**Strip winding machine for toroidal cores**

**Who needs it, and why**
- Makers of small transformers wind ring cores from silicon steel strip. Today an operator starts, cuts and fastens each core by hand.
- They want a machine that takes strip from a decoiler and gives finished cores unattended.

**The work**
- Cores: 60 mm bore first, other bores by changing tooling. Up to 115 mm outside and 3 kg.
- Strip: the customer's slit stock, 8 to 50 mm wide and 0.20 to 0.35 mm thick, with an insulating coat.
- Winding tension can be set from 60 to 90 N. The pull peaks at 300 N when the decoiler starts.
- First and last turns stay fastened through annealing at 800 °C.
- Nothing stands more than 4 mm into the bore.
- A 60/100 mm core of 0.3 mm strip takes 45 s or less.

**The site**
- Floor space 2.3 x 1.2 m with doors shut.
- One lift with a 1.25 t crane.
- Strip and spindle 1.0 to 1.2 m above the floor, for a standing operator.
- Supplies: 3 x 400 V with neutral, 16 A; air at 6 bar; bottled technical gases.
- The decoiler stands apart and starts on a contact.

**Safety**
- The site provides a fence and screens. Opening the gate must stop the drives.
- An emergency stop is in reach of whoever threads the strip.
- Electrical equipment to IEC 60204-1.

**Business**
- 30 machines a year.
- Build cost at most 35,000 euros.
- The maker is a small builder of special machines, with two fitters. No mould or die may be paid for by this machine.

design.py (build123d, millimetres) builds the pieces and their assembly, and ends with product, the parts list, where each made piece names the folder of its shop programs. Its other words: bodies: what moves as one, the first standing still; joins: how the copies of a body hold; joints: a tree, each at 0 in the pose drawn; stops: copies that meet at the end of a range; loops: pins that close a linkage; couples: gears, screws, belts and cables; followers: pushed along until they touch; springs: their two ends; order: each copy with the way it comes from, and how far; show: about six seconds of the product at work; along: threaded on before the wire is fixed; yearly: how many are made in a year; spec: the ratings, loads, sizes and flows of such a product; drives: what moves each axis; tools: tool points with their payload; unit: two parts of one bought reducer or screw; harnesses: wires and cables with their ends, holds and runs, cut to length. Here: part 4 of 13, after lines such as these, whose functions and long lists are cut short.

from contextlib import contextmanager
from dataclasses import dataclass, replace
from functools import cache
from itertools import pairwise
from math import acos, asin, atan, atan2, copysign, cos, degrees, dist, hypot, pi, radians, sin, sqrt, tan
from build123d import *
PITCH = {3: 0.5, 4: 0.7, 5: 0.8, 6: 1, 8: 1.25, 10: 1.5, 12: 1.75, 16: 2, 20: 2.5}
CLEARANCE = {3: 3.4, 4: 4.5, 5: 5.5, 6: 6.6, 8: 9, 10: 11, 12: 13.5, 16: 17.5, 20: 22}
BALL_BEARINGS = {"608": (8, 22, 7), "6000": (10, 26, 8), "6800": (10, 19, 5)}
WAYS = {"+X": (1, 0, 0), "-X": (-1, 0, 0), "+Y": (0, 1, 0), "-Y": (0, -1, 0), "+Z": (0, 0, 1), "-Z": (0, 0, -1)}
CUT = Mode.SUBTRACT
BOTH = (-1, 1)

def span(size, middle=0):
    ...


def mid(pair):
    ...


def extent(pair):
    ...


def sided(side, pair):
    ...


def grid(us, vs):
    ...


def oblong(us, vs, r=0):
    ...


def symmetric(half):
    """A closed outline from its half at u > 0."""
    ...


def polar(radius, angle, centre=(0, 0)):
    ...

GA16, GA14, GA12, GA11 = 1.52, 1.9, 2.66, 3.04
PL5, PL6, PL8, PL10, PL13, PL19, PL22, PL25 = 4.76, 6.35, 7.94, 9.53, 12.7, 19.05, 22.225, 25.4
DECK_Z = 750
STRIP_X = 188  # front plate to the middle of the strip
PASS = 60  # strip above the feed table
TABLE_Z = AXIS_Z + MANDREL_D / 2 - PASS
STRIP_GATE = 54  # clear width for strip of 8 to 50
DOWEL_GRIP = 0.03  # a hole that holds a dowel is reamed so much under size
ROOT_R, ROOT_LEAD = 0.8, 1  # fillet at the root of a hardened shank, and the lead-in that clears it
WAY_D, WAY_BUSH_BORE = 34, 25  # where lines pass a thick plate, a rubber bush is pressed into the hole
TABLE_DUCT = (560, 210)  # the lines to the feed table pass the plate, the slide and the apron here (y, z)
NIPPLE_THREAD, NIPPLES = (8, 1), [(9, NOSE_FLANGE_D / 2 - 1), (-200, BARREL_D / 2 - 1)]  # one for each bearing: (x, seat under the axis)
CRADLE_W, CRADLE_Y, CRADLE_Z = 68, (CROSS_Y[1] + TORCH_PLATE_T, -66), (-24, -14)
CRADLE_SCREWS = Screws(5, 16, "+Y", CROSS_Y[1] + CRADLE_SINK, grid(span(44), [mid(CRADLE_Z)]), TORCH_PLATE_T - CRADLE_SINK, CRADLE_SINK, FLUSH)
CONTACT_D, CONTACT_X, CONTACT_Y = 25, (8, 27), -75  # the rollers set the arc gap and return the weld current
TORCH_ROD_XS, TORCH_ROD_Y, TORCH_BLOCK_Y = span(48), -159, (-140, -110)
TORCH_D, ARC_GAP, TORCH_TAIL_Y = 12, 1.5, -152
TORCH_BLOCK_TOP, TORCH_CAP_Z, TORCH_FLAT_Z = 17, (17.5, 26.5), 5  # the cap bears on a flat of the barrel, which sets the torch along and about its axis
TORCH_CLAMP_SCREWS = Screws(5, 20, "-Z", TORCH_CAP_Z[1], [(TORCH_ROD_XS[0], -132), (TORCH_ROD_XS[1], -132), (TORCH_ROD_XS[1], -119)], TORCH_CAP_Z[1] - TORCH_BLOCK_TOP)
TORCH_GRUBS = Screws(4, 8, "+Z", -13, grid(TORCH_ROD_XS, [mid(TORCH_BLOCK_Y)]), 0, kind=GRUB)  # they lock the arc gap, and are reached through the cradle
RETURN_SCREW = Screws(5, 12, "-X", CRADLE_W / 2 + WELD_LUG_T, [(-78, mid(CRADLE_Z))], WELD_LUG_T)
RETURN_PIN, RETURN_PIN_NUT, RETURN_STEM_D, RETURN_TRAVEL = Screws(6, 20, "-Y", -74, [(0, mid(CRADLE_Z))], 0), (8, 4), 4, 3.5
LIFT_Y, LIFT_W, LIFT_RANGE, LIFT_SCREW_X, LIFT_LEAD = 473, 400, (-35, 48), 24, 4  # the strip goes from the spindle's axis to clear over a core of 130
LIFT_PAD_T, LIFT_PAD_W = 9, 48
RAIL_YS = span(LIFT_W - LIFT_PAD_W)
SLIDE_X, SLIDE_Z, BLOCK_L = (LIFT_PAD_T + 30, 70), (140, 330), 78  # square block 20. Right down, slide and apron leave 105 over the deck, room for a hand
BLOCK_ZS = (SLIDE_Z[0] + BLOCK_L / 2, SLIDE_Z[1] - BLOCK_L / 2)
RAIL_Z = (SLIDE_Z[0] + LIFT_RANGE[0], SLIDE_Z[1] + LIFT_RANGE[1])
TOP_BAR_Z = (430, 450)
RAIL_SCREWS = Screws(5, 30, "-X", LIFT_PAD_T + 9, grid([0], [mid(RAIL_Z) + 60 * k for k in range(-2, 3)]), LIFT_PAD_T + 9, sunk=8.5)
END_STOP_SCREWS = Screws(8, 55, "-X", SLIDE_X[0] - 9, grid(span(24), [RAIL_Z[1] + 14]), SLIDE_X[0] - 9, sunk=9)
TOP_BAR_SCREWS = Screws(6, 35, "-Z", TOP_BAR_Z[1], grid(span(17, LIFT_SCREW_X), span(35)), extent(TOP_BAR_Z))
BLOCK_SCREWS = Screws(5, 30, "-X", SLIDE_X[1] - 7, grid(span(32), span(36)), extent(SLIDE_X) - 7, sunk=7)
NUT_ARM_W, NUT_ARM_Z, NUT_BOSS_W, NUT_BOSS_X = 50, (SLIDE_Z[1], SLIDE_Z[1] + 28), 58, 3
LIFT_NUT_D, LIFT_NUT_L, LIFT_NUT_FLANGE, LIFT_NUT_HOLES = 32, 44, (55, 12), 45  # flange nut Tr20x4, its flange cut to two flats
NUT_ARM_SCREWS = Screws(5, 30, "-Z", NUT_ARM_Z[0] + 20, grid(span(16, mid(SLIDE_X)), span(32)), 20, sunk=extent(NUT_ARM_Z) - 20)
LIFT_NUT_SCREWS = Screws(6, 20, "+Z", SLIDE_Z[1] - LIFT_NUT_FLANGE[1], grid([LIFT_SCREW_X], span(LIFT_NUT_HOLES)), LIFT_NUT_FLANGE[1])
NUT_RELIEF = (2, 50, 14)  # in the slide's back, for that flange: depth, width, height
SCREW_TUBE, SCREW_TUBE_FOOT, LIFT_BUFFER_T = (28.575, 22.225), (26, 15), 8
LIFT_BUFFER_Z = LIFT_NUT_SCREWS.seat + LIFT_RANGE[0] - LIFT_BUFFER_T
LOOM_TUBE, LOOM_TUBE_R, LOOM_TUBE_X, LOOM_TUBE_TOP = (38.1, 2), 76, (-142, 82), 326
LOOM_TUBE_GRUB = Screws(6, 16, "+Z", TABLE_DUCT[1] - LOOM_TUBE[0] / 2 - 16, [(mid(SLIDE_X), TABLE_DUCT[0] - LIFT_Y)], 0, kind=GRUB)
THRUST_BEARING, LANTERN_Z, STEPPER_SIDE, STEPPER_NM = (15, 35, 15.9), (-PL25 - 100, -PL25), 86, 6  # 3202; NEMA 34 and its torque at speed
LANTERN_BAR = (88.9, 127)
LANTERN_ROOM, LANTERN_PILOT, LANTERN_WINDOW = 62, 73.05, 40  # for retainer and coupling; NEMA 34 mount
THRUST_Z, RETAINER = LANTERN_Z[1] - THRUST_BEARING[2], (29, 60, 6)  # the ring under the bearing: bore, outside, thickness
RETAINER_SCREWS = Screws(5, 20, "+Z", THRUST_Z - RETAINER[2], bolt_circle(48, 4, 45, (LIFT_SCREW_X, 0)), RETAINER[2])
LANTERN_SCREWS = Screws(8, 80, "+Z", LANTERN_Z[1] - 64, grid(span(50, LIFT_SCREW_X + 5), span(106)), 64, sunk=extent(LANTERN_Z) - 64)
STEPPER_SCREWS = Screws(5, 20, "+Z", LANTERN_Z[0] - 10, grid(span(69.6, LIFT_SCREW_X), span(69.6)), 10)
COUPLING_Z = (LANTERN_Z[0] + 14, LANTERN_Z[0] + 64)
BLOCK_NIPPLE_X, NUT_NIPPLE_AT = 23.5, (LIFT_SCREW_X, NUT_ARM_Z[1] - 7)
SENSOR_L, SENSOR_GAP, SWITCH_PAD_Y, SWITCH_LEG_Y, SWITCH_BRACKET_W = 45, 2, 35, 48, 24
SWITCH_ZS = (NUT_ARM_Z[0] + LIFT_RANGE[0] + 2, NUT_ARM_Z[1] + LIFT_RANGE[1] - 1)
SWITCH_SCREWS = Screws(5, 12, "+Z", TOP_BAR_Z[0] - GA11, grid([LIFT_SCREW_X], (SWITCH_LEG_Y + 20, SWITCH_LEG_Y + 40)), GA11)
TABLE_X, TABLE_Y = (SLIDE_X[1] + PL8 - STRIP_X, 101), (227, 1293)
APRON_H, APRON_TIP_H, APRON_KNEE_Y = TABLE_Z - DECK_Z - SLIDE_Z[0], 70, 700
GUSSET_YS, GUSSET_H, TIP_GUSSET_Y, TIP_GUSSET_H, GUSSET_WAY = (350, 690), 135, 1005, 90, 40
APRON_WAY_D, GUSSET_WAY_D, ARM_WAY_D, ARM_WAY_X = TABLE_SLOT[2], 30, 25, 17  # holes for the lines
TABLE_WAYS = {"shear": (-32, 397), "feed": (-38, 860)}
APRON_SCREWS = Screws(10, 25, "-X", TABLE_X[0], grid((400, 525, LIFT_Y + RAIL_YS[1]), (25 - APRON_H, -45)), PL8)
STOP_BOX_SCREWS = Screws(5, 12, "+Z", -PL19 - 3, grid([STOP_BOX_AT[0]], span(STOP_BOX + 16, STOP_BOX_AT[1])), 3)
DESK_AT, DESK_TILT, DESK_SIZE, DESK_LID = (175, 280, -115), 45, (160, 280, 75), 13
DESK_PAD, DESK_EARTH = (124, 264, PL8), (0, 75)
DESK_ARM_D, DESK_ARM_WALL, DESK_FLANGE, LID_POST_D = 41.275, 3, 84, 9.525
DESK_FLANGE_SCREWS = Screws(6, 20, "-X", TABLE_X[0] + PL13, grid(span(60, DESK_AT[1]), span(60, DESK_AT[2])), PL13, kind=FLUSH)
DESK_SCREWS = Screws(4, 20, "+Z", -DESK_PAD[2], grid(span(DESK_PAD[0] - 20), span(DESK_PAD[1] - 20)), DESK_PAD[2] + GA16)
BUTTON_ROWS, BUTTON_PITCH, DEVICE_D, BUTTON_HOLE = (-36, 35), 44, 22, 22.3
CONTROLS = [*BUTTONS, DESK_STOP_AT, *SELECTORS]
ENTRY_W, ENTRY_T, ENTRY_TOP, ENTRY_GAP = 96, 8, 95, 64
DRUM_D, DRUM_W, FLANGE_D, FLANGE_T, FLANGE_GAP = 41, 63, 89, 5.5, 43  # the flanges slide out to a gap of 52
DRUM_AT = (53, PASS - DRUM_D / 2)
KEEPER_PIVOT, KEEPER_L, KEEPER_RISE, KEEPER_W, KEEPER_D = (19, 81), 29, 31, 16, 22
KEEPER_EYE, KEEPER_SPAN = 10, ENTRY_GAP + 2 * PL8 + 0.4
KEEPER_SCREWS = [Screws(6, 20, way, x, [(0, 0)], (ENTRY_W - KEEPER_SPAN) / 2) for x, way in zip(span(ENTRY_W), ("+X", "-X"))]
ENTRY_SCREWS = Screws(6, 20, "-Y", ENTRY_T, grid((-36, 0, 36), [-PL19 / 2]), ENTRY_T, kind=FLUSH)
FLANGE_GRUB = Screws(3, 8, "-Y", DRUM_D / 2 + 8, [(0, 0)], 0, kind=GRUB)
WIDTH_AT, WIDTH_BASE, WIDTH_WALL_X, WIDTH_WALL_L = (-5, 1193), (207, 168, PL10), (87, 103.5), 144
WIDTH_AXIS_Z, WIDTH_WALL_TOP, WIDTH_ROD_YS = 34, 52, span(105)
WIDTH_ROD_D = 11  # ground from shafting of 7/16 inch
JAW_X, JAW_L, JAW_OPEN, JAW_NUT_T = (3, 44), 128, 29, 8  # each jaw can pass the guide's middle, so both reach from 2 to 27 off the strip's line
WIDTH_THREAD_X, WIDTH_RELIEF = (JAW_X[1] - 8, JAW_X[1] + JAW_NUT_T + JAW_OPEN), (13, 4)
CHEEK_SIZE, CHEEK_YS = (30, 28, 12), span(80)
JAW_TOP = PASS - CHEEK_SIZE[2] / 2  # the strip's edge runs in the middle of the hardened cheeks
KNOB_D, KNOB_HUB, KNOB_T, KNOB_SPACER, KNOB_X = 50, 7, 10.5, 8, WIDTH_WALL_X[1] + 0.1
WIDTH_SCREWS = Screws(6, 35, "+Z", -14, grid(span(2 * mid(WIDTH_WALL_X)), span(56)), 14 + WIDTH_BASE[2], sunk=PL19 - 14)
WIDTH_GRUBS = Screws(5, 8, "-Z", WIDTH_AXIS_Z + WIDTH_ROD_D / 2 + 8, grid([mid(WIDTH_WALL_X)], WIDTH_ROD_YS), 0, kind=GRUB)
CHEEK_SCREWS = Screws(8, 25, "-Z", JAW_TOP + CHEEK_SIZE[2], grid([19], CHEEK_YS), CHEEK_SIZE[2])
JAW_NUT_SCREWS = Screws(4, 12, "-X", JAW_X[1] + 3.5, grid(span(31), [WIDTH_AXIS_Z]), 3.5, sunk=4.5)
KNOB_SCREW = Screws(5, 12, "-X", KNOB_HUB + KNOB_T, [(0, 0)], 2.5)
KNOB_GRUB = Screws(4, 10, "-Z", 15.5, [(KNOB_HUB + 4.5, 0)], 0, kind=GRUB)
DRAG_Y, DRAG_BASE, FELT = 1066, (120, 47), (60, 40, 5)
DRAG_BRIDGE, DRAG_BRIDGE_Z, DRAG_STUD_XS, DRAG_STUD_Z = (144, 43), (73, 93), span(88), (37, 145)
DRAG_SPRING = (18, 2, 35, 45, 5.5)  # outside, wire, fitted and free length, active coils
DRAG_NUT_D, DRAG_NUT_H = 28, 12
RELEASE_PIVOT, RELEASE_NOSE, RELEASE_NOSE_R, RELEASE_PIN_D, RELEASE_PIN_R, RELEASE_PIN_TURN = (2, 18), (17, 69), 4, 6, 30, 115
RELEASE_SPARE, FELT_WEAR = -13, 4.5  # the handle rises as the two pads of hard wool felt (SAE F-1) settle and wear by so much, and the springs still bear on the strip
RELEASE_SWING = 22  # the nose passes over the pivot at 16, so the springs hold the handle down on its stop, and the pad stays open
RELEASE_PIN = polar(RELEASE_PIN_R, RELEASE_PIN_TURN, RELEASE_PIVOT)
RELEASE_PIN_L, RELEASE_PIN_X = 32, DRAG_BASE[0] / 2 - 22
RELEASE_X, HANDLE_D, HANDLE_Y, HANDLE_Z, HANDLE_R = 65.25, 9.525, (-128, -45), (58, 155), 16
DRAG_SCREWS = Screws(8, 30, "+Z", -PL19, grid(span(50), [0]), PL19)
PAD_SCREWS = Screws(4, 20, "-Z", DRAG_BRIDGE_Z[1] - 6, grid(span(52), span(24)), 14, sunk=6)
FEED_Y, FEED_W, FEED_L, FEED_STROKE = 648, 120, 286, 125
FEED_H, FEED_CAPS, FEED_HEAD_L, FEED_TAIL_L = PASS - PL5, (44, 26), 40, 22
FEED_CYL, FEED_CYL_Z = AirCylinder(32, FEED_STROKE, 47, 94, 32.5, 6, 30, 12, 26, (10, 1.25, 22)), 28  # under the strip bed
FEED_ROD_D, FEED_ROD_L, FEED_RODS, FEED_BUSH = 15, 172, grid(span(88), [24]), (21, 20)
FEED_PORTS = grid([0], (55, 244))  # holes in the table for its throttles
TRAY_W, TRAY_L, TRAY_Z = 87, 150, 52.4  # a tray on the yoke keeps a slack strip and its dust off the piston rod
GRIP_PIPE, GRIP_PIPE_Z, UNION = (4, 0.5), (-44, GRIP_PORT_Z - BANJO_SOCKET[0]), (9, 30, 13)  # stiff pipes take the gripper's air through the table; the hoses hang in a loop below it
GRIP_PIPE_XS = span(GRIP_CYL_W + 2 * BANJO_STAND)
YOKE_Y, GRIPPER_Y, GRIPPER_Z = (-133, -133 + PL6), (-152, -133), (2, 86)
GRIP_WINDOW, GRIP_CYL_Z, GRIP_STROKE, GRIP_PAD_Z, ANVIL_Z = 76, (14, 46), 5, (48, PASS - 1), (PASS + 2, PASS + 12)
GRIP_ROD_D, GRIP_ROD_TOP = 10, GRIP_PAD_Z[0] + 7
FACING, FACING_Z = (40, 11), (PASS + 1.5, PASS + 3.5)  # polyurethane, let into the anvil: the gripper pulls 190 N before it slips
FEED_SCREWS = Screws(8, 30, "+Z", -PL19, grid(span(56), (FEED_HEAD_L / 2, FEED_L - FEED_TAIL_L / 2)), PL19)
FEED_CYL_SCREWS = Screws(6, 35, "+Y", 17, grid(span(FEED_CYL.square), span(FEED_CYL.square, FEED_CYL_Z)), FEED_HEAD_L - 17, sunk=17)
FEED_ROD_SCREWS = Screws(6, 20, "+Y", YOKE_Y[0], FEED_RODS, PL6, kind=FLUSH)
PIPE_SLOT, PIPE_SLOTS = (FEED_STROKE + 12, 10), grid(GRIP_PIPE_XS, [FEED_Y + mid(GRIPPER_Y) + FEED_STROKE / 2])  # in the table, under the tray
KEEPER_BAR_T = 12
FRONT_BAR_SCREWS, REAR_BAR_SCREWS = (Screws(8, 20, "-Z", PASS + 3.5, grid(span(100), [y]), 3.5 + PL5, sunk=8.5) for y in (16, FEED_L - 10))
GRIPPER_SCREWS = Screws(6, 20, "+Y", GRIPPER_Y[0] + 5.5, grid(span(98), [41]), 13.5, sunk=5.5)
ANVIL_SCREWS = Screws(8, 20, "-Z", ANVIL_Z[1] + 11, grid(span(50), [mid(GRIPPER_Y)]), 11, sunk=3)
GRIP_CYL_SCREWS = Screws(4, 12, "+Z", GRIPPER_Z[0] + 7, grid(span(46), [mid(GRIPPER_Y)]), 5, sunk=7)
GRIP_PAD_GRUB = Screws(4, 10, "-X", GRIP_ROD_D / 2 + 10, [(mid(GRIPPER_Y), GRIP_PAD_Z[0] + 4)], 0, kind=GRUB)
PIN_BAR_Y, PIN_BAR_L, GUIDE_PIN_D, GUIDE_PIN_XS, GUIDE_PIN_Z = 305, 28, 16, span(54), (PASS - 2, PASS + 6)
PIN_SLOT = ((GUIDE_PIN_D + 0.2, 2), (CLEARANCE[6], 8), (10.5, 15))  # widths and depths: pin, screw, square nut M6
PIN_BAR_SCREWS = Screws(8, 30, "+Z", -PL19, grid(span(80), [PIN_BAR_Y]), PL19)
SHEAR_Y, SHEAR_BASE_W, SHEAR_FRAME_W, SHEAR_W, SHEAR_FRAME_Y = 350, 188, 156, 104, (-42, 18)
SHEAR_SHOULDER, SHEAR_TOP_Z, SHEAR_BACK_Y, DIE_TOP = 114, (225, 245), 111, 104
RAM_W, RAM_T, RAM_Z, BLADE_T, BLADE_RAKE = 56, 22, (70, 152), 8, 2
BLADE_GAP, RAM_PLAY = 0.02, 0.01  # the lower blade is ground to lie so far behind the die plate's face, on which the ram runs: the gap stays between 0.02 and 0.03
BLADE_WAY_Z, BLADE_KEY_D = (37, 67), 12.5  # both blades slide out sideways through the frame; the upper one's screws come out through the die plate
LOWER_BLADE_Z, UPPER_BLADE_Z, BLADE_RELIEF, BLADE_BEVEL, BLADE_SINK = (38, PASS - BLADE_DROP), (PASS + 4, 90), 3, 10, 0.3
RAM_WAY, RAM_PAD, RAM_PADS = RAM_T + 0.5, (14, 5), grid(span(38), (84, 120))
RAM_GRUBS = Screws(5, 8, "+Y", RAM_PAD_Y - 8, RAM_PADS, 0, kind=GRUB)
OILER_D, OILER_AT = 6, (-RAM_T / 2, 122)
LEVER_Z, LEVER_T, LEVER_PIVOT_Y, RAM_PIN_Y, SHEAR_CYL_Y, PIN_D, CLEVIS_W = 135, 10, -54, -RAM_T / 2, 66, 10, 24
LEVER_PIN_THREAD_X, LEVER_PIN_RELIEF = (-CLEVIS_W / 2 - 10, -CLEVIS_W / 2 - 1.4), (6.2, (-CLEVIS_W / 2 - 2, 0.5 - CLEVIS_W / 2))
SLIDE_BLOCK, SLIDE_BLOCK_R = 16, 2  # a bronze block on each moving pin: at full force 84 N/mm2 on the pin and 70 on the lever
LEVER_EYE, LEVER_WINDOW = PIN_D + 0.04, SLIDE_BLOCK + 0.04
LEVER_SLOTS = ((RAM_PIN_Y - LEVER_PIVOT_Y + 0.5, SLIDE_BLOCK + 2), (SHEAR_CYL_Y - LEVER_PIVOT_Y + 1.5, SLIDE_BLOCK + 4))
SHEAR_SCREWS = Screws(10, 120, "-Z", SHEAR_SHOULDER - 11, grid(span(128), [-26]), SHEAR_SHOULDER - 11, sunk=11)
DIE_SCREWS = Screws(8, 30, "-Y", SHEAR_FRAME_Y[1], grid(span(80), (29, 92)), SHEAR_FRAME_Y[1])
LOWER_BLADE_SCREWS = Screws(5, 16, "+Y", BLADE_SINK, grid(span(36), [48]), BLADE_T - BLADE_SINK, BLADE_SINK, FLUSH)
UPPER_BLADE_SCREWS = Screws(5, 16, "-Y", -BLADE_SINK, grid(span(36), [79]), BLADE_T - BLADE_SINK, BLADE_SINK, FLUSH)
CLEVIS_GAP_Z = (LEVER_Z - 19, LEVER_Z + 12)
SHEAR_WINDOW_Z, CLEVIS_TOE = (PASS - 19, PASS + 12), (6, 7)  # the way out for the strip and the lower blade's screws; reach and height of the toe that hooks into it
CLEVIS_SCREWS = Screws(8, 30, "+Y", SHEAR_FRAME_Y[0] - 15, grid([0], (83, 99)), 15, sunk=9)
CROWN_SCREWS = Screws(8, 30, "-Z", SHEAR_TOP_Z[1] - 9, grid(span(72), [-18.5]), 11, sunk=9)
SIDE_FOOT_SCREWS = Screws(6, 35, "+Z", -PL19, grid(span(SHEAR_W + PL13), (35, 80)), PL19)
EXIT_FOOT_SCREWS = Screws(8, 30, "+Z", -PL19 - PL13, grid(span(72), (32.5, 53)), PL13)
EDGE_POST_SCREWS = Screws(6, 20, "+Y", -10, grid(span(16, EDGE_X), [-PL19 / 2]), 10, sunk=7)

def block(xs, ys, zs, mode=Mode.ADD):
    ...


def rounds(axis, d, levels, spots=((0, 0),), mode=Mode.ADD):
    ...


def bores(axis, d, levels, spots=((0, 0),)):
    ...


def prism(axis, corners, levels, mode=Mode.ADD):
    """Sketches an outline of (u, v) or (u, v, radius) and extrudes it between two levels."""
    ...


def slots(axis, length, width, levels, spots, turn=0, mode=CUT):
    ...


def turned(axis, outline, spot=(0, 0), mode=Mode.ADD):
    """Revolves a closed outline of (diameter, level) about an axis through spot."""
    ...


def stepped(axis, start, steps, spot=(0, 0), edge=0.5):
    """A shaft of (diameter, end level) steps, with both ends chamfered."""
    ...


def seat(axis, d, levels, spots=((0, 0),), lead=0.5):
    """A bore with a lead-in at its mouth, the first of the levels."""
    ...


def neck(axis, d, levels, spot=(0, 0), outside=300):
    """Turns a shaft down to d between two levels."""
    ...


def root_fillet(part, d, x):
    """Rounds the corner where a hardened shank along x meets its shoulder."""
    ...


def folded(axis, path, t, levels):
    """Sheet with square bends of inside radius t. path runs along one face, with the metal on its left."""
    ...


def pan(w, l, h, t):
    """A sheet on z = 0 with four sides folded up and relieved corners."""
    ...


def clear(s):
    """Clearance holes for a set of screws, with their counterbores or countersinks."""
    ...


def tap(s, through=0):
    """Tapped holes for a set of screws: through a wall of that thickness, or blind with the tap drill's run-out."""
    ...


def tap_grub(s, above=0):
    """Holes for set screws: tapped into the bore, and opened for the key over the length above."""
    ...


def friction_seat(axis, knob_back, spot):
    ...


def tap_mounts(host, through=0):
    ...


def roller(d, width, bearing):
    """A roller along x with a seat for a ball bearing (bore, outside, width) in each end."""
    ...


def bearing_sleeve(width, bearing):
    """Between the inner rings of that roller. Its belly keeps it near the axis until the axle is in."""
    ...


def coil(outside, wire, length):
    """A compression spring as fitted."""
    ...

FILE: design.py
def make_torch_cradle():
    half, ear_x, lug_y, top = CRADLE_W / 2, CONTACT_X[1] + 0.2, (-95, CONTACT_Y - CONTACT_D / 2 - 1.5), 9
    with BuildPart() as p:
        block(span(CRADLE_W), CRADLE_Y, CRADLE_Z)
        for side in BOTH:
            lug = [(14, lug_y[0], 0), (half, lug_y[0], 0), (half, CRADLE_Y[1], 0), (ear_x, CRADLE_Y[1], 0), (ear_x, lug_y[1], 3.3), (14, lug_y[1], 0)]
            prism("Z", [(side * x, y, r) for x, y, r in lug][::side], (CRADLE_Z[1], top))
        for x in TORCH_ROD_XS:
            turned("Y", [(0, lug_y[0]), (10 - DOWEL_GRIP, lug_y[0]), (10 - DOWEL_GRIP, lug_y[1] + 2), (0, lug_y[1] + 5)], (x, 0), CUT)
        bores("X", 6, span(CRADLE_W), [(CONTACT_Y, 0)])
        prism("Z", oblong(span(31), (CRADLE_Y[0] - 10, TORCH_BLOCK_Y[0] + 2), 10), CRADLE_Z, CUT)  # for the torch's neck
        prism("Z", oblong(span(31), (RETURN_PIN.seat, CRADLE_Y[1] + 20), 10), CRADLE_Z, CUT)  # for the return shoe
        bores("Z", CLEARANCE[5], CRADLE_Z, TORCH_GRUBS.spots)
        tap(RETURN_PIN)
        tap(CRADLE_SCREWS)
        tap(RETURN_SCREW)
    return p.part


def make_contact_roller():
    with BuildPart() as p:
        stepped("X", CONTACT_X[0], [(CONTACT_D, CONTACT_X[1])], edge=1.5)
        bores("X", 8, CONTACT_X)
        bores("X", 13, (CONTACT_X[0], CONTACT_X[0] + 3.1))
    return p.part


def make_contact_stud():
    """Its end is knurled, so that the arc's heat doesn't loosen it in the cradle. The roller runs on it in copper contact grease."""
    with BuildPart() as p:
        stepped("X", CONTACT_X[0], [(12, CONTACT_X[0] + 3), (7.95, CONTACT_X[1] + 0.2), (6.02, CRADLE_W / 2)])
    return p.part


def make_torch_block():
    """It insulates the torch, which lifts out once the cap is off, and goes back with its shoulder against the block."""
    with BuildPart() as p:
        block(span(CRADLE_W + 2), TORCH_BLOCK_Y, (CRADLE_Z[1] + 0.5, TORCH_BLOCK_TOP))
        slots("Y", 2 * TORCH_BLOCK_TOP + TORCH_D, TORCH_D, TORCH_BLOCK_Y, [(0, TORCH_BLOCK_TOP)], turn=90)
        bores("Y", 10.03, TORCH_BLOCK_Y, grid(TORCH_ROD_XS, [0]))
        tap(TORCH_CLAMP_SCREWS, TORCH_BLOCK_TOP - 2)
        tap_grub(TORCH_GRUBS)
    return p.part


def make_torch_cap():
    """It stands 0.5 off the block, so that its tongue clamps the torch."""
    half, (under, top) = CRADLE_W / 2 + 1, TORCH_CAP_Z
    with BuildPart() as p:
        block(span(2 * half), TORCH_BLOCK_Y, TORCH_CAP_Z)
        block(span(TORCH_D - 0.2), TORCH_BLOCK_Y, (TORCH_FLAT_Z, under))
        block((half - 6, half), TORCH_BLOCK_Y, (top - 2, top), CUT)
        clear(TORCH_CLAMP_SCREWS)
    return p.part


# ---------------------------------------------------------------- table lift
def make_rail_pad():
    with BuildPart() as p:
        block((0, LIFT_PAD_T), span(LIFT_PAD_W), (0, TOP_BAR_Z[0]))
        clear(RAIL_SCREWS)  # rail bed 20
        clear(END_STOP_SCREWS)
    return p.part


def make_rail_stop():
    with BuildPart() as p:
        block((LIFT_PAD_T, SLIDE_X[0] - 0.5), span(LIFT_PAD_W), (RAIL_Z[1], TOP_BAR_Z[0]))
        clear(END_STOP_SCREWS)
        tap(TOP_BAR_SCREWS)
    return p.part


def make_lift_top_bar():
    at = [(LIFT_SCREW_X, 0)]
    with BuildPart() as p:
        block((LIFT_PAD_T, SLIDE_X[0]), span(LIFT_W), TOP_BAR_Z)
        bores("Z", 24, TOP_BAR_Z, at)
        with Locations(*[(0, y, 0) for y in RAIL_YS]):
            clear(TOP_BAR_SCREWS)
        tap(SWITCH_SCREWS)
    return p.part


def make_switch_bracket():
    top = TOP_BAR_Z[0]
    with BuildPart() as p:
        folded("X", [(SWITCH_LEG_Y + 50, top), (SWITCH_LEG_Y, top), (SWITCH_LEG_Y, SWITCH_ZS[0] - 14)], GA11, span(SWITCH_BRACKET_W, LIFT_SCREW_X))
        bores("Y", 12.5, (SWITCH_LEG_Y, SWITCH_LEG_Y + GA11), grid([LIFT_SCREW_X], SWITCH_ZS))  # sensor M12x1
        clear(SWITCH_SCREWS)
    return p.part


def make_lift_slide():
    with BuildPart() as p:
        block(SLIDE_X, span(LIFT_W), SLIDE_Z)
        with Locations(*[(0, y, z) for y, z in grid(RAIL_YS, BLOCK_ZS)]):
            clear(BLOCK_SCREWS)  # square block 20 table
        tap(NUT_ARM_SCREWS)
        bores("X", LOOM_TUBE[0] + 0.3, SLIDE_X, [(TABLE_DUCT[0] - LIFT_Y, TABLE_DUCT[1])])
        tap_grub(LOOM_TUBE_GRUB, above=LOOM_TUBE_GRUB.seat - SLIDE_Z[0])
        prism("X", oblong(span(NUT_RELIEF[1]), span(2 * NUT_RELIEF[2], SLIDE_Z[1]), 7), (SLIDE_X[0], SLIDE_X[0] + NUT_RELIEF[0]), CUT)
        with Locations((STRIP_X, -LIFT_Y, TABLE_Z - DECK_Z)):
            tap(APRON_SCREWS)
    return p.part


def make_nut_arm():
    near, far = ([(NUT_BOSS_X, boss), (SLIDE_X[0] - 6, boss), (SLIDE_X[0] - 2, y, 10), (SLIDE_X[1], y)] for boss, y in zip((-NUT_BOSS_W / 2, SWITCH_PAD_Y), span(NUT_ARM_W)))
    with BuildPart() as p:
        prism("Z", near + far[::-1], NUT_ARM_Z)
        bores("Z", LIFT_NUT_D + 0.1, NUT_ARM_Z, [(LIFT_SCREW_X, 0)])
        clear(NUT_ARM_SCREWS)
        tap(LIFT_NUT_SCREWS)
        bores("Y", NIPPLE_THREAD[0], (-NUT_BOSS_W / 2, 0), [NUT_NIPPLE_AT])  # grease nipple M8x1
    return p.part


def make_screw_tube():
    (outside, bore), (foot_d, foot_l) = SCREW_TUBE, SCREW_TUBE_FOOT
    with BuildPart() as p:
        stepped("Z", -foot_l, [(foot_d - 0.05, 0), (outside, LIFT_BUFFER_Z)])
        bores("Z", bore, (-foot_l, LIFT_BUFFER_Z))
    return p.part


def make_lift_buffer():
    with BuildPart() as p:
        rounds("Z", SCREW_TUBE[0] - 1, (0, LIFT_BUFFER_T))
        bores("Z", SCREW_TUBE[1] - 1, (0, LIFT_BUFFER_T))
    return p.part


def make_loom_tube():
    (outside, wall), (back, front), (y, z) = LOOM_TUBE, LOOM_TUBE_X, TABLE_DUCT
    with BuildPart() as p:
        with BuildLine() as path:
            FilletPolyline((front, y, z), (back, y, z), (back, y, LOOM_TUBE_TOP), radius=LOOM_TUBE_R)
        with BuildSketch(Plane((front, y, z), z_dir=WAYS["+X"])):
            Circle(outside / 2)
            Circle(outside / 2 - wall, mode=CUT)
        sweep(path=path.wire())
    return p.part


def make_lift_lantern():
    """Carries the lead screw's thrust bearing and the motor; the window lets a key reach the coupling."""
    xs, (under, top), at = span(LANTERN_BAR[0], LIFT_SCREW_X), LANTERN_Z, [(LIFT_SCREW_X, 0)]
    with BuildPart() as p:
        block(xs, span(LANTERN_BAR[1]), LANTERN_Z)
        for d, floor in ((THRUST_BEARING[1], top), (LANTERN_ROOM, THRUST_Z), (LANTERN_PILOT, under + 4)):
            bores("Z", d, (under, floor), at)
        bores("X", LANTERN_WINDOW, xs, [(0, mid(COUPLING_Z))])
        clear(LANTERN_SCREWS)
        tap(STEPPER_SCREWS)
        tap(RETAINER_SCREWS, THRUST_BEARING[2])
    return p.part


def make_bearing_retainer():
    """The thrust bearing's outer ring stands on it, and so does the table's weight."""
    bore, outside, t = RETAINER
    with BuildPart() as p:
        stepped("Z", THRUST_Z - t, [(outside, THRUST_Z)], (LIFT_SCREW_X, 0))
        bores("Z", bore, (THRUST_Z - t, THRUST_Z), [(LIFT_SCREW_X, 0)])
        clear(RETAINER_SCREWS)
    return p.part


# ---------------------------------------------------------------- feed table and control box
def make_feed_table():
    with BuildPart() as p:
        block(TABLE_X, TABLE_Y, (-PL19, 0))
        with Locations((0, TABLE_Y[1], 0)):
            tap(ENTRY_SCREWS)
        with Locations(WIDTH_AT):
            clear(WIDTH_SCREWS)
        with Locations((0, DRAG_Y, 0)):
            clear(DRAG_SCREWS)
        with Locations((0, FEED_Y, 0)):
            clear(FEED_SCREWS)
            clear(PIN_BAR_SCREWS)
            bores("Z", 20, (-PL19, 0), FEED_PORTS)
        slots("Z", *PIPE_SLOT, (-PL19, 0), PIPE_SLOTS, turn=90)
        with Locations((0, SHEAR_Y, 0)):
            tap(SHEAR_SCREWS, PL19)
            clear(SIDE_FOOT_SCREWS)
        with Locations((0, TABLE_Y[0], 0)):
            tap(EXIT_FOOT_SCREWS, PL19)
            tap(EDGE_POST_SCREWS)
        tap(STOP_BOX_SCREWS)
        bores("Z", WAY_D, (-PL19, 0), TABLE_WAYS.values())
    return p.part


def make_table_apron():
    near, far = TABLE_Y
    with BuildPart() as p:
        prism("X", [(near, 0), (near, -APRON_H, 10), (APRON_KNEE_Y, -APRON_H), (far, -APRON_TIP_H), (far, 0)], (TABLE_X[0] - PL8, TABLE_X[0]))
        clear(APRON_SCREWS)
        bores("X", APRON_WAY_D, (TABLE_X[0] - PL8, TABLE_X[0]), [(TABLE_DUCT[0], TABLE_DUCT[1] + DECK_Z - TABLE_Z)])
        tap(DESK_FLANGE_SCREWS, PL8)
        tap_mounts("Table apron", PL8)
    return p.part


def gusset(height):
    reach, toe = extent(TABLE_X) - 15, 15
    prism("Y", [(0, 0), (0, -height), (toe, -height), (reach, -toe), (reach, 0)], span(PL10))


def make_table_gusset():
    with BuildPart() as p:
        gusset(GUSSET_H)
        bores("Y", GUSSET_WAY_D, span(PL10), [(GUSSET_WAY, -GUSSET_WAY)])
    return p.part


def make_tip_gusset():
    with BuildPart() as p:
        gusset(TIP_GUSSET_H)
    return p.part


def make_desk_flange():
    with BuildPart() as p:
        prism("X", oblong(span(DESK_FLANGE, DESK_AT[1]), span(DESK_FLANGE, DESK_AT[2]), 8), (TABLE_X[0], TABLE_X[0] + PL13))
        clear(DESK_FLANGE_SCREWS)
    return p.part


def make_desk_arm():
    """x = 0 is the middle of its mitre."""
    root, over = TABLE_X[0] + PL13 - DESK_AT[0], DESK_ARM_D
    with BuildPart() as p:
        rounds("X", DESK_ARM_D, (root, over / 2))
        bores("X", DESK_ARM_D - 2 * DESK_ARM_WALL, (root, over))
        prism("Y", [polar(over, -DESK_TILT), (over, over), polar(-over, -DESK_TILT)], span(2 * over), CUT)
        bores("Z", ARM_WAY_D, (0, over), [(ARM_WAY_X - DESK_AT[0], 0)])
    return p.part


def make_desk_pad():
    """A hand that leans on the lid bears on it, through the posts."""
    w, l, t = DESK_PAD
    with BuildPart() as p:
        prism("Z", oblong(span(w), span(l), 10), (-t, 0))
        bores("Z", GUSSET_WAY_D, (-t, 0))
        clear(DESK_SCREWS)
    return p.part


def make_control_box():
    w, l, h = DESK_SIZE
    with BuildPart() as p:
        pan(w - 2 * GA16 - 0.4, l - 2 * GA16 - 0.4, h - 2.5 * GA16, GA16)
        bores("Z", GUSSET_WAY_D, (0, GA16))
        clear(DESK_SCREWS)
    return p.part


def make_control_lid():
    """z = 0 is its face; it is turned over about x to go on."""
    with BuildPart() as p:
        pan(*DESK_SIZE[:2], DESK_LID, GA16)
        bores("Z", BUTTON_HOLE, (0, GA16), [(spot[0], -spot[1]) for spot in CONTROLS])  # 22 hole
    return p.part


def make_lid_post():
    with BuildPart() as p:
        stepped("Z", GA16, [(LID_POST_D, DESK_SIZE[2] - GA16)])
        with Locations(DESK_SCREWS.spots[0]):
            tap(DESK_SCREWS)
    return p.part


# ---------------------------------------------------------------- entry rollers
def make_entry_plate():
    y, z = KEEPER_PIVOT
    with BuildPart() as p:
        block(span(ENTRY_W), (0, ENTRY_T), (-PL19, ENTRY_TOP))
        for side in BOTH:
            prism("X", [(ENTRY_T, z - 9), (y + 8, z - 9, 6), (y + 8, z + 9, 6), (ENTRY_T, z + 9)], sided(side, (KEEPER_SPAN / 2, ENTRY_W / 2)))
        slots("Y", ENTRY_GAP - 2, 10, (0, ENTRY_T), [(0, PASS)])
        bores("X", 6.1, span(ENTRY_W), [KEEPER_PIVOT])
        clear(ENTRY_SCREWS)
    return p.part


def make_entry_cheek():
    """The keeper's arm rests on its slanted top."""
    under = polar(KEEPER_W / 2, KEEPER_RISE - 90, KEEPER_PIVOT)
    low, high, tip, foot = polar(12, KEEPER_RISE, under), polar(KEEPER_L - 2, KEEPER_RISE, under), DRUM_AT[0] + 7, DRUM_AT[1] - 15
    with BuildPart() as p:
        prism("X", [(ENTRY_T, foot), (tip, foot, 6), (tip, 60), high, low, (low[0], 66), (ENTRY_T, 66)], span(PL8))
        bores("X", 8 - DOWEL_GRIP, span(PL8), [DRUM_AT])
    return p.part


def make_entry_drum():
    with BuildPart() as p:
        roller(DRUM_D, DRUM_W, BALL_BEARINGS["608"])
    return p.part


def make_entry_sleeve():
    with BuildPart() as p:
        bearing_sleeve(DRUM_W, BALL_BEARINGS["608"])
    return p.part


def make_entry_flange():
    with BuildPart() as p:
        stepped("X", -FLANGE_T / 2, [(FLANGE_D, FLANGE_T / 2)])
        bores("X", DRUM_D + 0.1, span(FLANGE_T))
        tap_grub(FLANGE_GRUB, above=FLANGE_D / 2)
    return p.part

def make_keeper_arm():
    with BuildPart() as p:
        slots("X", KEEPER_L + KEEPER_W, KEEPER_W, span(PL8), [(KEEPER_L / 2, 0)], mode=Mode.ADD)
        bores("X", KEEPER_EYE, span(PL8))
        bores("X", 8 - DOWEL_GRIP, span(PL8), [(KEEPER_L, 0)])
    return p.part


def sleeve(d, bore, length):
    stepped("X", -length / 2, [(d, length / 2)])
    bores("X", bore, span(length))


def make_keeper_roller():
    with BuildPart() as p:
        sleeve(KEEPER_D, 8.1, ENTRY_GAP - 0.4)
    return p.part


def make_keeper_spacer():
    """Two screws draw the ears against its ends; the arms swing on its journals."""
    shoulder = ENTRY_GAP / 2 - 0.1
    with BuildPart() as p:
        stepped("X", -KEEPER_SPAN / 2, [(KEEPER_EYE - 0.06, -shoulder), (15, shoulder), (KEEPER_EYE - 0.06, KEEPER_SPAN / 2)], edge=0.3)
        for screws in KEEPER_SCREWS:
            tap(screws)
    return p.part


# ---------------------------------------------------------------- width guide (the side at +x is drawn)
def make_width_base():
    w, l, t = WIDTH_BASE
    with BuildPart() as p:
        block(span(w), span(l), (0, t))
        prism("Z", oblong(span(2 * WIDTH_WALL_X[0]), span(JAW_L + 8), 4), (t - 3, t), CUT)
        clear(WIDTH_SCREWS)
    return p.part


def make_width_wall():
    with BuildPart() as p:
        block(WIDTH_WALL_X, span(WIDTH_WALL_L), (WIDTH_BASE[2], WIDTH_WALL_TOP))
        bores("X", WIDTH_ROD_D, WIDTH_WALL_X, grid(WIDTH_ROD_YS, [WIDTH_AXIS_Z]))
        bores("X", 12, WIDTH_WALL_X, [(0, WIDTH_AXIS_Z)])
        friction_seat("X", KNOB_X, (0, WIDTH_AXIS_Z))
        tap(WIDTH_SCREWS)
        bores("Z", WIDTH_GRUBS.d, (WIDTH_AXIS_Z + 4, WIDTH_WALL_TOP), WIDTH_GRUBS.spots)
    return p.part


def make_width_rod():
    with BuildPart() as p:
        stepped("X", -WIDTH_WALL_X[1], [(WIDTH_ROD_D - 0.02, WIDTH_WALL_X[1])])
    return p.part


def make_width_jaw():
    with BuildPart() as p:
        block(JAW_X, span(JAW_L), (WIDTH_BASE[2] + 1, JAW_TOP))
        chamfer(p.edges().filter_by(Axis.X).group_by(Axis.Z)[-1], 1)
        bores("X", WIDTH_ROD_D + 0.03, JAW_X, grid(WIDTH_ROD_YS, [WIDTH_AXIS_Z]))
        bores("X", 22, (JAW_X[0] + 3, JAW_X[1]), [(0, WIDTH_AXIS_Z)])
        tap(CHEEK_SCREWS)
        tap(JAW_NUT_SCREWS)
    return p.part


def make_width_cheek():
    w, l, h = CHEEK_SIZE
    with BuildPart() as p:
        prism("Z", [(JAW_X[0], -l / 2, 2), (JAW_X[0] + w, -l / 2), (JAW_X[0] + w, l / 2), (JAW_X[0], l / 2, 2)], (0, h))
        bores("Z", CLEARANCE[CHEEK_SCREWS.d], (0, h), [(CHEEK_SCREWS.spots[0][0], 0)])
    return p.part


def make_width_nut():
    with BuildPart() as p:
        stepped("X", JAW_X[1] - 12, [(21.95, JAW_X[1]), (41, JAW_X[1] + JAW_NUT_T)], (0, WIDTH_AXIS_Z))
        bores("X", 16, (0, WIDTH_WALL_X[0]), [(0, WIDTH_AXIS_Z)])
        clear(JAW_NUT_SCREWS)
    return p.part


def width_screw(knob_x):
    stepped("X", WIDTH_THREAD_X[0], [(16, WIDTH_THREAD_X[1]), (30, WIDTH_WALL_X[0]), (11.95, knob_x + KNOB_SCREW.seat - KNOB_SCREW.grip)], edge=1)
    neck("X", WIDTH_RELIEF[0], (WIDTH_THREAD_X[1] - WIDTH_RELIEF[1], WIDTH_THREAD_X[1]))
    with Locations((knob_x, 0, 0)):
        block((KNOB_HUB, KNOB_SCREW.seat), span(12), (KNOB_GRUB.seat - KNOB_GRUB.length, 6), CUT)
        tap(KNOB_SCREW)


def make_front_width_screw():
    with BuildPart() as p:
        width_screw(KNOB_X)
    return p.part


def make_rear_width_screw():
    with BuildPart() as p:
        width_screw(KNOB_X + KNOB_SPACER)
    return p.part


def make_knob_spacer():
    with BuildPart() as p:
        sleeve(24, 12, KNOB_SPACER)
    return p.part


def make_width_knob():
    """Its rim is knurled."""
    with BuildPart() as p:
        stepped("X", 0, [(24, KNOB_HUB), (KNOB_D, KNOB_HUB + KNOB_T)])
        bores("X", 12, (0, KNOB_SCREW.seat - KNOB_SCREW.grip))
        clear(KNOB_SCREW)
        tap_grub(KNOB_GRUB, above=KNOB_D / 2)
    return p.part


# ---------------------------------------------------------------- drag pad
def make_drag_base():
    (w, l), top, ear = DRAG_BASE, PASS - FELT[2], 10
    with BuildPart() as p:
        block(span(w), span(l), (0, DRAG_BRIDGE_Z[0] - FELT_WEAR - 1.5))
        block(span(w - 2 * ear), span(l), (top, DRAG_BRIDGE_Z[0]), CUT)
        for side in BOTH:
            bores("X", RELEASE_PIN_D - DOWEL_GRIP, sided(side, (RELEASE_PIN_X - 3, w / 2)), [RELEASE_PIVOT, RELEASE_PIN])
        bores("Z", 10, (DRAG_STUD_Z[0] - 3, top), grid(DRAG_STUD_XS, [0]))
        bores("Z", 10 - PITCH[10], (DRAG_STUD_Z[0] - 6, top), grid(DRAG_STUD_XS, [0]))
        tap(DRAG_SCREWS)
    return p.part


def make_drag_felt():
    with BuildPart() as p:
        prism("Z", oblong(span(FELT[0]), span(FELT[1]), 2), (0, FELT[2]))
    return p.part


def make_drag_shoe():
    with BuildPart() as p:
        block(span(FELT[0] + 4), span(FELT[1]), (PASS + FELT[2], DRAG_BRIDGE_Z[0]))
        tap(PAD_SCREWS, DRAG_BRIDGE_Z[0] - PASS - FELT[2])
    return p.part


def make_drag_bridge():
    with BuildPart() as p:
        block(span(DRAG_BRIDGE[0]), span(DRAG_BRIDGE[1]), DRAG_BRIDGE_Z)
        bores("Z", 10.1, DRAG_BRIDGE_Z, grid(DRAG_STUD_XS, [0]))
        clear(PAD_SCREWS)
    return p.part


def make_drag_stud():
    with BuildPart() as p:
        stepped("Z", DRAG_STUD_Z[0], [(10, DRAG_STUD_Z[1])], edge=1)
    return p.part


def make_drag_nut():
    """Its rim is knurled."""
    with BuildPart() as p:
        stepped("Z", 0, [(DRAG_NUT_D, DRAG_NUT_H)], edge=1)
        bores("Z", 10, (0, DRAG_NUT_H))
    return p.part


def make_drag_spring():
    return coil(*DRAG_SPRING[:3])


def make_release_lever():
    """Pressed down by the handle, its nose lifts the bridge."""
    xs, (front, tail), (toe, heel), (sole, knee, top), step = span(PL10), (HANDLE_Y[1] - 7, 42), (-16, 27), (9, 45, 69), HANDLE_Z[0]
    with BuildPart() as p:
        prism("X", [(front, knee, 9), (toe, sole, 9), (heel, sole, 9), (tail, knee - 15, 9), (tail, top - 12, 9), (RELEASE_NOSE[0] + 1, top), (RELEASE_PIVOT[0], top), (-DRAG_BRIDGE[1] / 2, step), (front, step)], xs)
        rounds("X", 2 * RELEASE_NOSE_R, xs, [RELEASE_NOSE])
        bores("X", RELEASE_PIN_D + 0.1, xs, [RELEASE_PIVOT])
        with BuildSketch(Plane.YZ) as stop_slot:
            SlotArc(Edge.make_three_point_arc(*[polar(RELEASE_PIN_R, RELEASE_PIN_TURN - turn, RELEASE_PIVOT) for turn in (RELEASE_SWING, 0, RELEASE_SPARE)]), RELEASE_PIN_D + 0.3)
        extrude(stop_slot.sketch, PL10, both=True, mode=CUT)
    return p.part


def make_release_handle():
    (front, back), (foot, top) = HANDLE_Y, HANDLE_Z
    half = [(RELEASE_X, back, foot), (RELEASE_X, back, top), (RELEASE_X, front, top)]
    with BuildPart() as p:
        with BuildLine() as path:
            FilletPolyline(*symmetric(half), radius=HANDLE_R)
        with BuildSketch(Plane(half[0])):
            Circle(HANDLE_D / 2)
        sweep(path=path.wire())
    return p.part


# ---------------------------------------------------------------- pin guide and hitch feeder
def make_pin_bar():
    with BuildPart() as p:
        block(span(FEED_W), span(PIN_BAR_L, PIN_BAR_Y), (0, PASS))
        for (width, depth), (_, above) in zip(PIN_SLOT, ((0, 0), *PIN_SLOT)):
            block(span(FEED_W), span(width, PIN_BAR_Y), (PASS - depth, PASS - above), CUT)
        tap(PIN_BAR_SCREWS)
    return p.part


def make_guide_pin():
    with BuildPart() as p:
        stepped("Z", 0, [(GUIDE_PIN_D, extent(GUIDE_PIN_Z))])
        bores("Z", CLEARANCE[6], (0, extent(GUIDE_PIN_Z)))
    return p.part


def make_feed_head():
    """Carries the feed cylinder and the bushes of the two guide rods."""
    ys = (0, FEED_HEAD_L)
    with BuildPart() as p:
        block(span(FEED_W), ys, (0, FEED_H))
        block(span(TRAY_W + 1), ys, (TRAY_Z - 0.4, FEED_H), CUT)
        bores("Y", FEED_CYL.spigot + 0.2, ys, [(0, FEED_CYL_Z)])  # ISO mounting 32
        bores("Y", FEED_BUSH[0], ys, FEED_RODS)  # H7, for bushes ISO 2795
        clear(FEED_CYL_SCREWS)
        tap(FEED_SCREWS)
        tap(FRONT_BAR_SCREWS)
    return p.part


def make_feed_tail():
    with BuildPart() as p:
        block(span(FEED_W), (FEED_L - FEED_TAIL_L, FEED_L), (0, FEED_H))
        tap(FEED_SCREWS)
        tap(REAR_BAR_SCREWS)
    return p.part


def make_feed_rod():
    with BuildPart() as p:
        stepped("Y", YOKE_Y[1], [(FEED_ROD_D - 0.02, YOKE_Y[1] + FEED_ROD_L)], edge=1)
        tap(replace(FEED_ROD_SCREWS, spots=[(0, 0)]))
    return p.part


def make_feed_yoke():
    with BuildPart() as p:
        prism("Y", oblong(span(FEED_W), (GRIPPER_Z[0], TRAY_Z), 2), YOKE_Y)
        bores("Y", FEED_CYL.end[0], YOKE_Y, [(0, FEED_CYL_Z)])  # rod end M10x1.25
        clear(FEED_ROD_SCREWS)
        tap(GRIPPER_SCREWS, PL6)
    return p.part


def make_feed_tray():
    with BuildPart() as p:
        prism("Z", oblong(span(TRAY_W), (YOKE_Y[0] + 2, YOKE_Y[0] + TRAY_L), 2), (TRAY_Z, TRAY_Z + GA14))
    return p.part


def make_grip_pipe():
    outside, wall = GRIP_PIPE
    with BuildPart() as p:
        rounds("Z", outside, GRIP_PIPE_Z)
        bores("Z", outside - 2 * wall, GRIP_PIPE_Z)
    return p.part


def make_strip_bed():
    with BuildPart() as p:
        block(span(FEED_W - 1), (0, FEED_L), (FEED_H, PASS))
        for side in BOTH:
            block(sided(side, (FEED_W / 2 - 3, FEED_W / 2)), (FEED_CAPS[0], FEED_L - FEED_CAPS[1]), (FEED_H, PASS), CUT)
        clear(FRONT_BAR_SCREWS)
        clear(REAR_BAR_SCREWS)
    return p.part


def keeper_bar(ys, screws):
    """Bridges the strip, with a lead-in toward the entry."""
    block(span(FEED_W), ys, (PASS, PASS + KEEPER_BAR_T))
    prism("X", [(ys[0], PASS), (ys[1], PASS), (ys[1], PASS + 5), (ys[1] - 3, PASS + 2), (ys[0], PASS + 2)], span(STRIP_GATE), CUT)
    clear(screws)


def make_front_keeper_bar():
    with BuildPart() as p:
        keeper_bar((0, FEED_CAPS[0]), FRONT_BAR_SCREWS)
        block(span(FEED_W), (FEED_CAPS[0] - 10, FEED_CAPS[0]), (PASS + 8, PASS + KEEPER_BAR_T), CUT)
    return p.part


def make_rear_keeper_bar():
    with BuildPart() as p:
        keeper_bar((FEED_L - FEED_CAPS[1], FEED_L), REAR_BAR_SCREWS)
    return p.part


def make_gripper_frame():
    half, top = GRIP_WINDOW / 2, GRIPPER_Z[1]
    with BuildPart() as p:
        block(span(FEED_W), GRIPPER_Y, GRIPPER_Z)
        prism("Y", oblong((-half, half), (GRIP_CYL_Z[0], ANVIL_Z[1]), 3.5), GRIPPER_Y, CUT)
        block(span(FEED_W), span(8, mid(GRIPPER_Y)), (top - 2, top), CUT)
        bores("Z", GRIP_PIPE[0] + 0.2, (GRIPPER_Z[0], GRIP_CYL_Z[0] + 1), grid(GRIP_PIPE_XS, [mid(GRIPPER_Y)]))
        for screws in (GRIPPER_SCREWS, ANVIL_SCREWS, GRIP_CYL_SCREWS):
            clear(screws)
    return p.part


def make_gripper_anvil():
    with BuildPart() as p:
        block(span(GRIP_WINDOW - 8), GRIPPER_Y, ANVIL_Z)
        chamfer(p.edges().filter_by(Axis.X).group_by(Axis.Z)[0], 2)
        block(span(GRIP_WINDOW), span(FACING[1] + 0.3, mid(GRIPPER_Y)), FACING_Z, CUT)
        tap(ANVIL_SCREWS, extent(ANVIL_Z))
    return p.part


def make_grip_facing():
    with BuildPart() as p:
        prism("Z", oblong(span(FACING[0]), span(FACING[1]), 1), (0, extent(FACING_Z)))
    return p.part


def make_gripper_pad():
    with BuildPart() as p:
        block(span(STRIP_GATE), GRIPPER_Y, GRIP_PAD_Z)
        chamfer(p.edges().filter_by(Axis.X).group_by(Axis.Z)[-1], 2)
        bores("Z", GRIP_ROD_D + 0.03, (GRIP_PAD_Z[0], GRIP_ROD_TOP), [(0, mid(GRIPPER_Y))])
        tap_grub(GRIP_PAD_GRUB, above=STRIP_GATE / 2)
    return p.part


# ---------------------------------------------------------------- lever shear
def make_shear_base():
    with BuildPart() as p:
        block(span(SHEAR_BASE_W), SHEAR_FRAME_Y, (0, PL19))
        clear(SHEAR_SCREWS)
    return p.part


def make_shear_frame():
    (front, back), top, low, high = SHEAR_FRAME_Y, SHEAR_TOP_Z[0], SHEAR_FRAME_W / 2, SHEAR_W / 2
    with BuildPart() as p:
        prism("Y", symmetric([(low, PL19), (low, SHEAR_SHOULDER), (high, SHEAR_SHOULDER), (high, top)]), SHEAR_FRAME_Y)
        block(span(SHEAR_W), (0, back), (0, top), CUT)
        block(span(RAM_W), (-RAM_WAY, 0), (0, top), CUT)
        block(span(SHEAR_FRAME_W), (-BLADE_T - 1, back), BLADE_WAY_Z, CUT)
        bores("Y", RAM_PAD[0], (-RAM_WAY - RAM_PAD[1], -RAM_WAY), RAM_PADS)
        bores("Y", RAM_GRUBS.d, (front, -RAM_WAY), RAM_PADS)
        prism("Y", oblong(span(RAM_W), SHEAR_WINDOW_Z, 7), (front, -RAM_T), CUT)
        slots("Y", 52, LEVER_T + 4, (front, -RAM_T), [(0, LEVER_Z - 2)], turn=90)
        bores("X", OILER_D, span(SHEAR_W), [OILER_AT])
        clear(SHEAR_SCREWS)
        tap(DIE_SCREWS)
        tap(CROWN_SCREWS)
        tap(CLEVIS_SCREWS, -RAM_T - front)
    return p.part


def make_die_plate():
    back = SHEAR_FRAME_Y[1]
    with BuildPart() as p:
        block(span(SHEAR_W - 0.1), (0, back), (PL19, DIE_TOP))
        block(span(SHEAR_W), (0, BLADE_T), (LOWER_BLADE_Z[0], PASS + 8), CUT)
        slots("Y", STRIP_GATE + 8, 8, (0, back), [(0, PASS + 3)])
        bores("Y", BLADE_KEY_D, (0, back), UPPER_BLADE_SCREWS.spots)
        clear(DIE_SCREWS)
        tap(LOWER_BLADE_SCREWS, back - BLADE_T)
    return p.part


def make_lower_blade():
    (foot, edge), relief = LOWER_BLADE_Z, BLADE_T * tan(radians(BLADE_RELIEF))
    with BuildPart() as p:
        prism("X", [(BLADE_GAP, foot), (BLADE_T, foot), (BLADE_T, edge - relief), (BLADE_GAP, edge)], span(RAM_W + 6))
        clear(LOWER_BLADE_SCREWS)
    return p.part


def make_upper_blade():
    """Its edge is raked across the strip and bevelled."""
    (edge, top), half = UPPER_BLADE_Z, RAM_W / 2 - 0.1
    with BuildPart() as p:
        block((-half, half), (-BLADE_T, -RAM_PLAY), (edge - 1, top))
        split(bisect_by=Plane((-half, -RAM_PLAY, edge), z_dir=(-tan(radians(BLADE_RAKE)), tan(radians(BLADE_BEVEL)), 1)))
        clear(UPPER_BLADE_SCREWS)
    return p.part


def make_shear_ram():
    with BuildPart() as p:
        block(span(RAM_W - 0.06), (RAM_PLAY - RAM_T, -RAM_PLAY), RAM_Z)
        block(span(RAM_W), (-BLADE_T, 0), UPPER_BLADE_Z, CUT)
        block(span(LEVER_T + 0.2), (-RAM_T, 0), (LEVER_Z - 22, RAM_Z[1]), CUT)
        bores("X", PIN_D - DOWEL_GRIP, span(RAM_W), [(RAM_PIN_Y, LEVER_Z)])
        tap(UPPER_BLADE_SCREWS, RAM_T - BLADE_T)
    return p.part


def make_ram_pad():
    with BuildPart() as p:
        stepped("Y", 0, [(RAM_PAD[0] - 0.05, RAM_PAD[1])])
    return p.part


def make_shear_lever():
    """Drawn about its pivot; the blocks on the pins of ram and fork slide in its windows."""
    xs, ram, end, eye, tip, belly = span(LEVER_T), RAM_PIN_Y - LEVER_PIVOT_Y, SHEAR_CYL_Y - LEVER_PIVOT_Y + 17, 11, 13, 17
    with BuildPart() as p:
        prism("X", [(-eye, -eye, 9), (ram, -belly), (end, -tip, 6), (end, tip, 6), (ram, belly), (-eye, eye, 9)], xs)
        bores("X", LEVER_EYE, xs)
        for y, length in LEVER_SLOTS:
            prism("X", oblong(span(length, y), span(LEVER_WINDOW), SLIDE_BLOCK_R), xs, CUT)
    return p.part


def make_slide_block():
    with BuildPart() as p:
        prism("X", oblong(span(SLIDE_BLOCK), span(SLIDE_BLOCK), SLIDE_BLOCK_R), span(LEVER_T))
        bores("X", PIN_D + 0.03, span(LEVER_T))
    return p.part


def make_lever_clevis():
    """The cut pulls it up with 5.4 kN; its toe carries that into the frame, so the screws only hold it on."""
    face, tip, lintel = SHEAR_FRAME_Y[0], LEVER_PIVOT_Y - 12, SHEAR_WINDOW_Z[1]
    sole, top = lintel - CLEVIS_TOE[1], CLEVIS_GAP_Z[1]
    with BuildPart() as p:
        prism("X", [(face, sole), (face, top), (tip, top, 10), (tip, sole)], span(CLEVIS_W))
        block(span(CLEVIS_W), (face, face + CLEVIS_TOE[0]), (sole, lintel))
        block(span(LEVER_T + 0.2), (tip, face), CLEVIS_GAP_Z, CUT)
        seat("X", PIN_D, (CLEVIS_W / 2, -CLEVIS_W / 2), [(LEVER_PIVOT_Y, LEVER_Z)], ROOT_LEAD)
        clear(CLEVIS_SCREWS)
    return p.part


def make_lever_pin():
    half = CLEVIS_W / 2
    with BuildPart() as p:
        stepped("X", LEVER_PIN_THREAD_X[0], [(8, LEVER_PIN_RELIEF[1][1]), (PIN_D - 0.02, half), (16, half + 7)], edge=0.8)
        neck("X", *LEVER_PIN_RELIEF)
        for x in LEVER_PIN_RELIEF[1]:
            root_fillet(p, LEVER_PIN_RELIEF[0], x)
        root_fillet(p, PIN_D - 0.02, half)
    return p.part
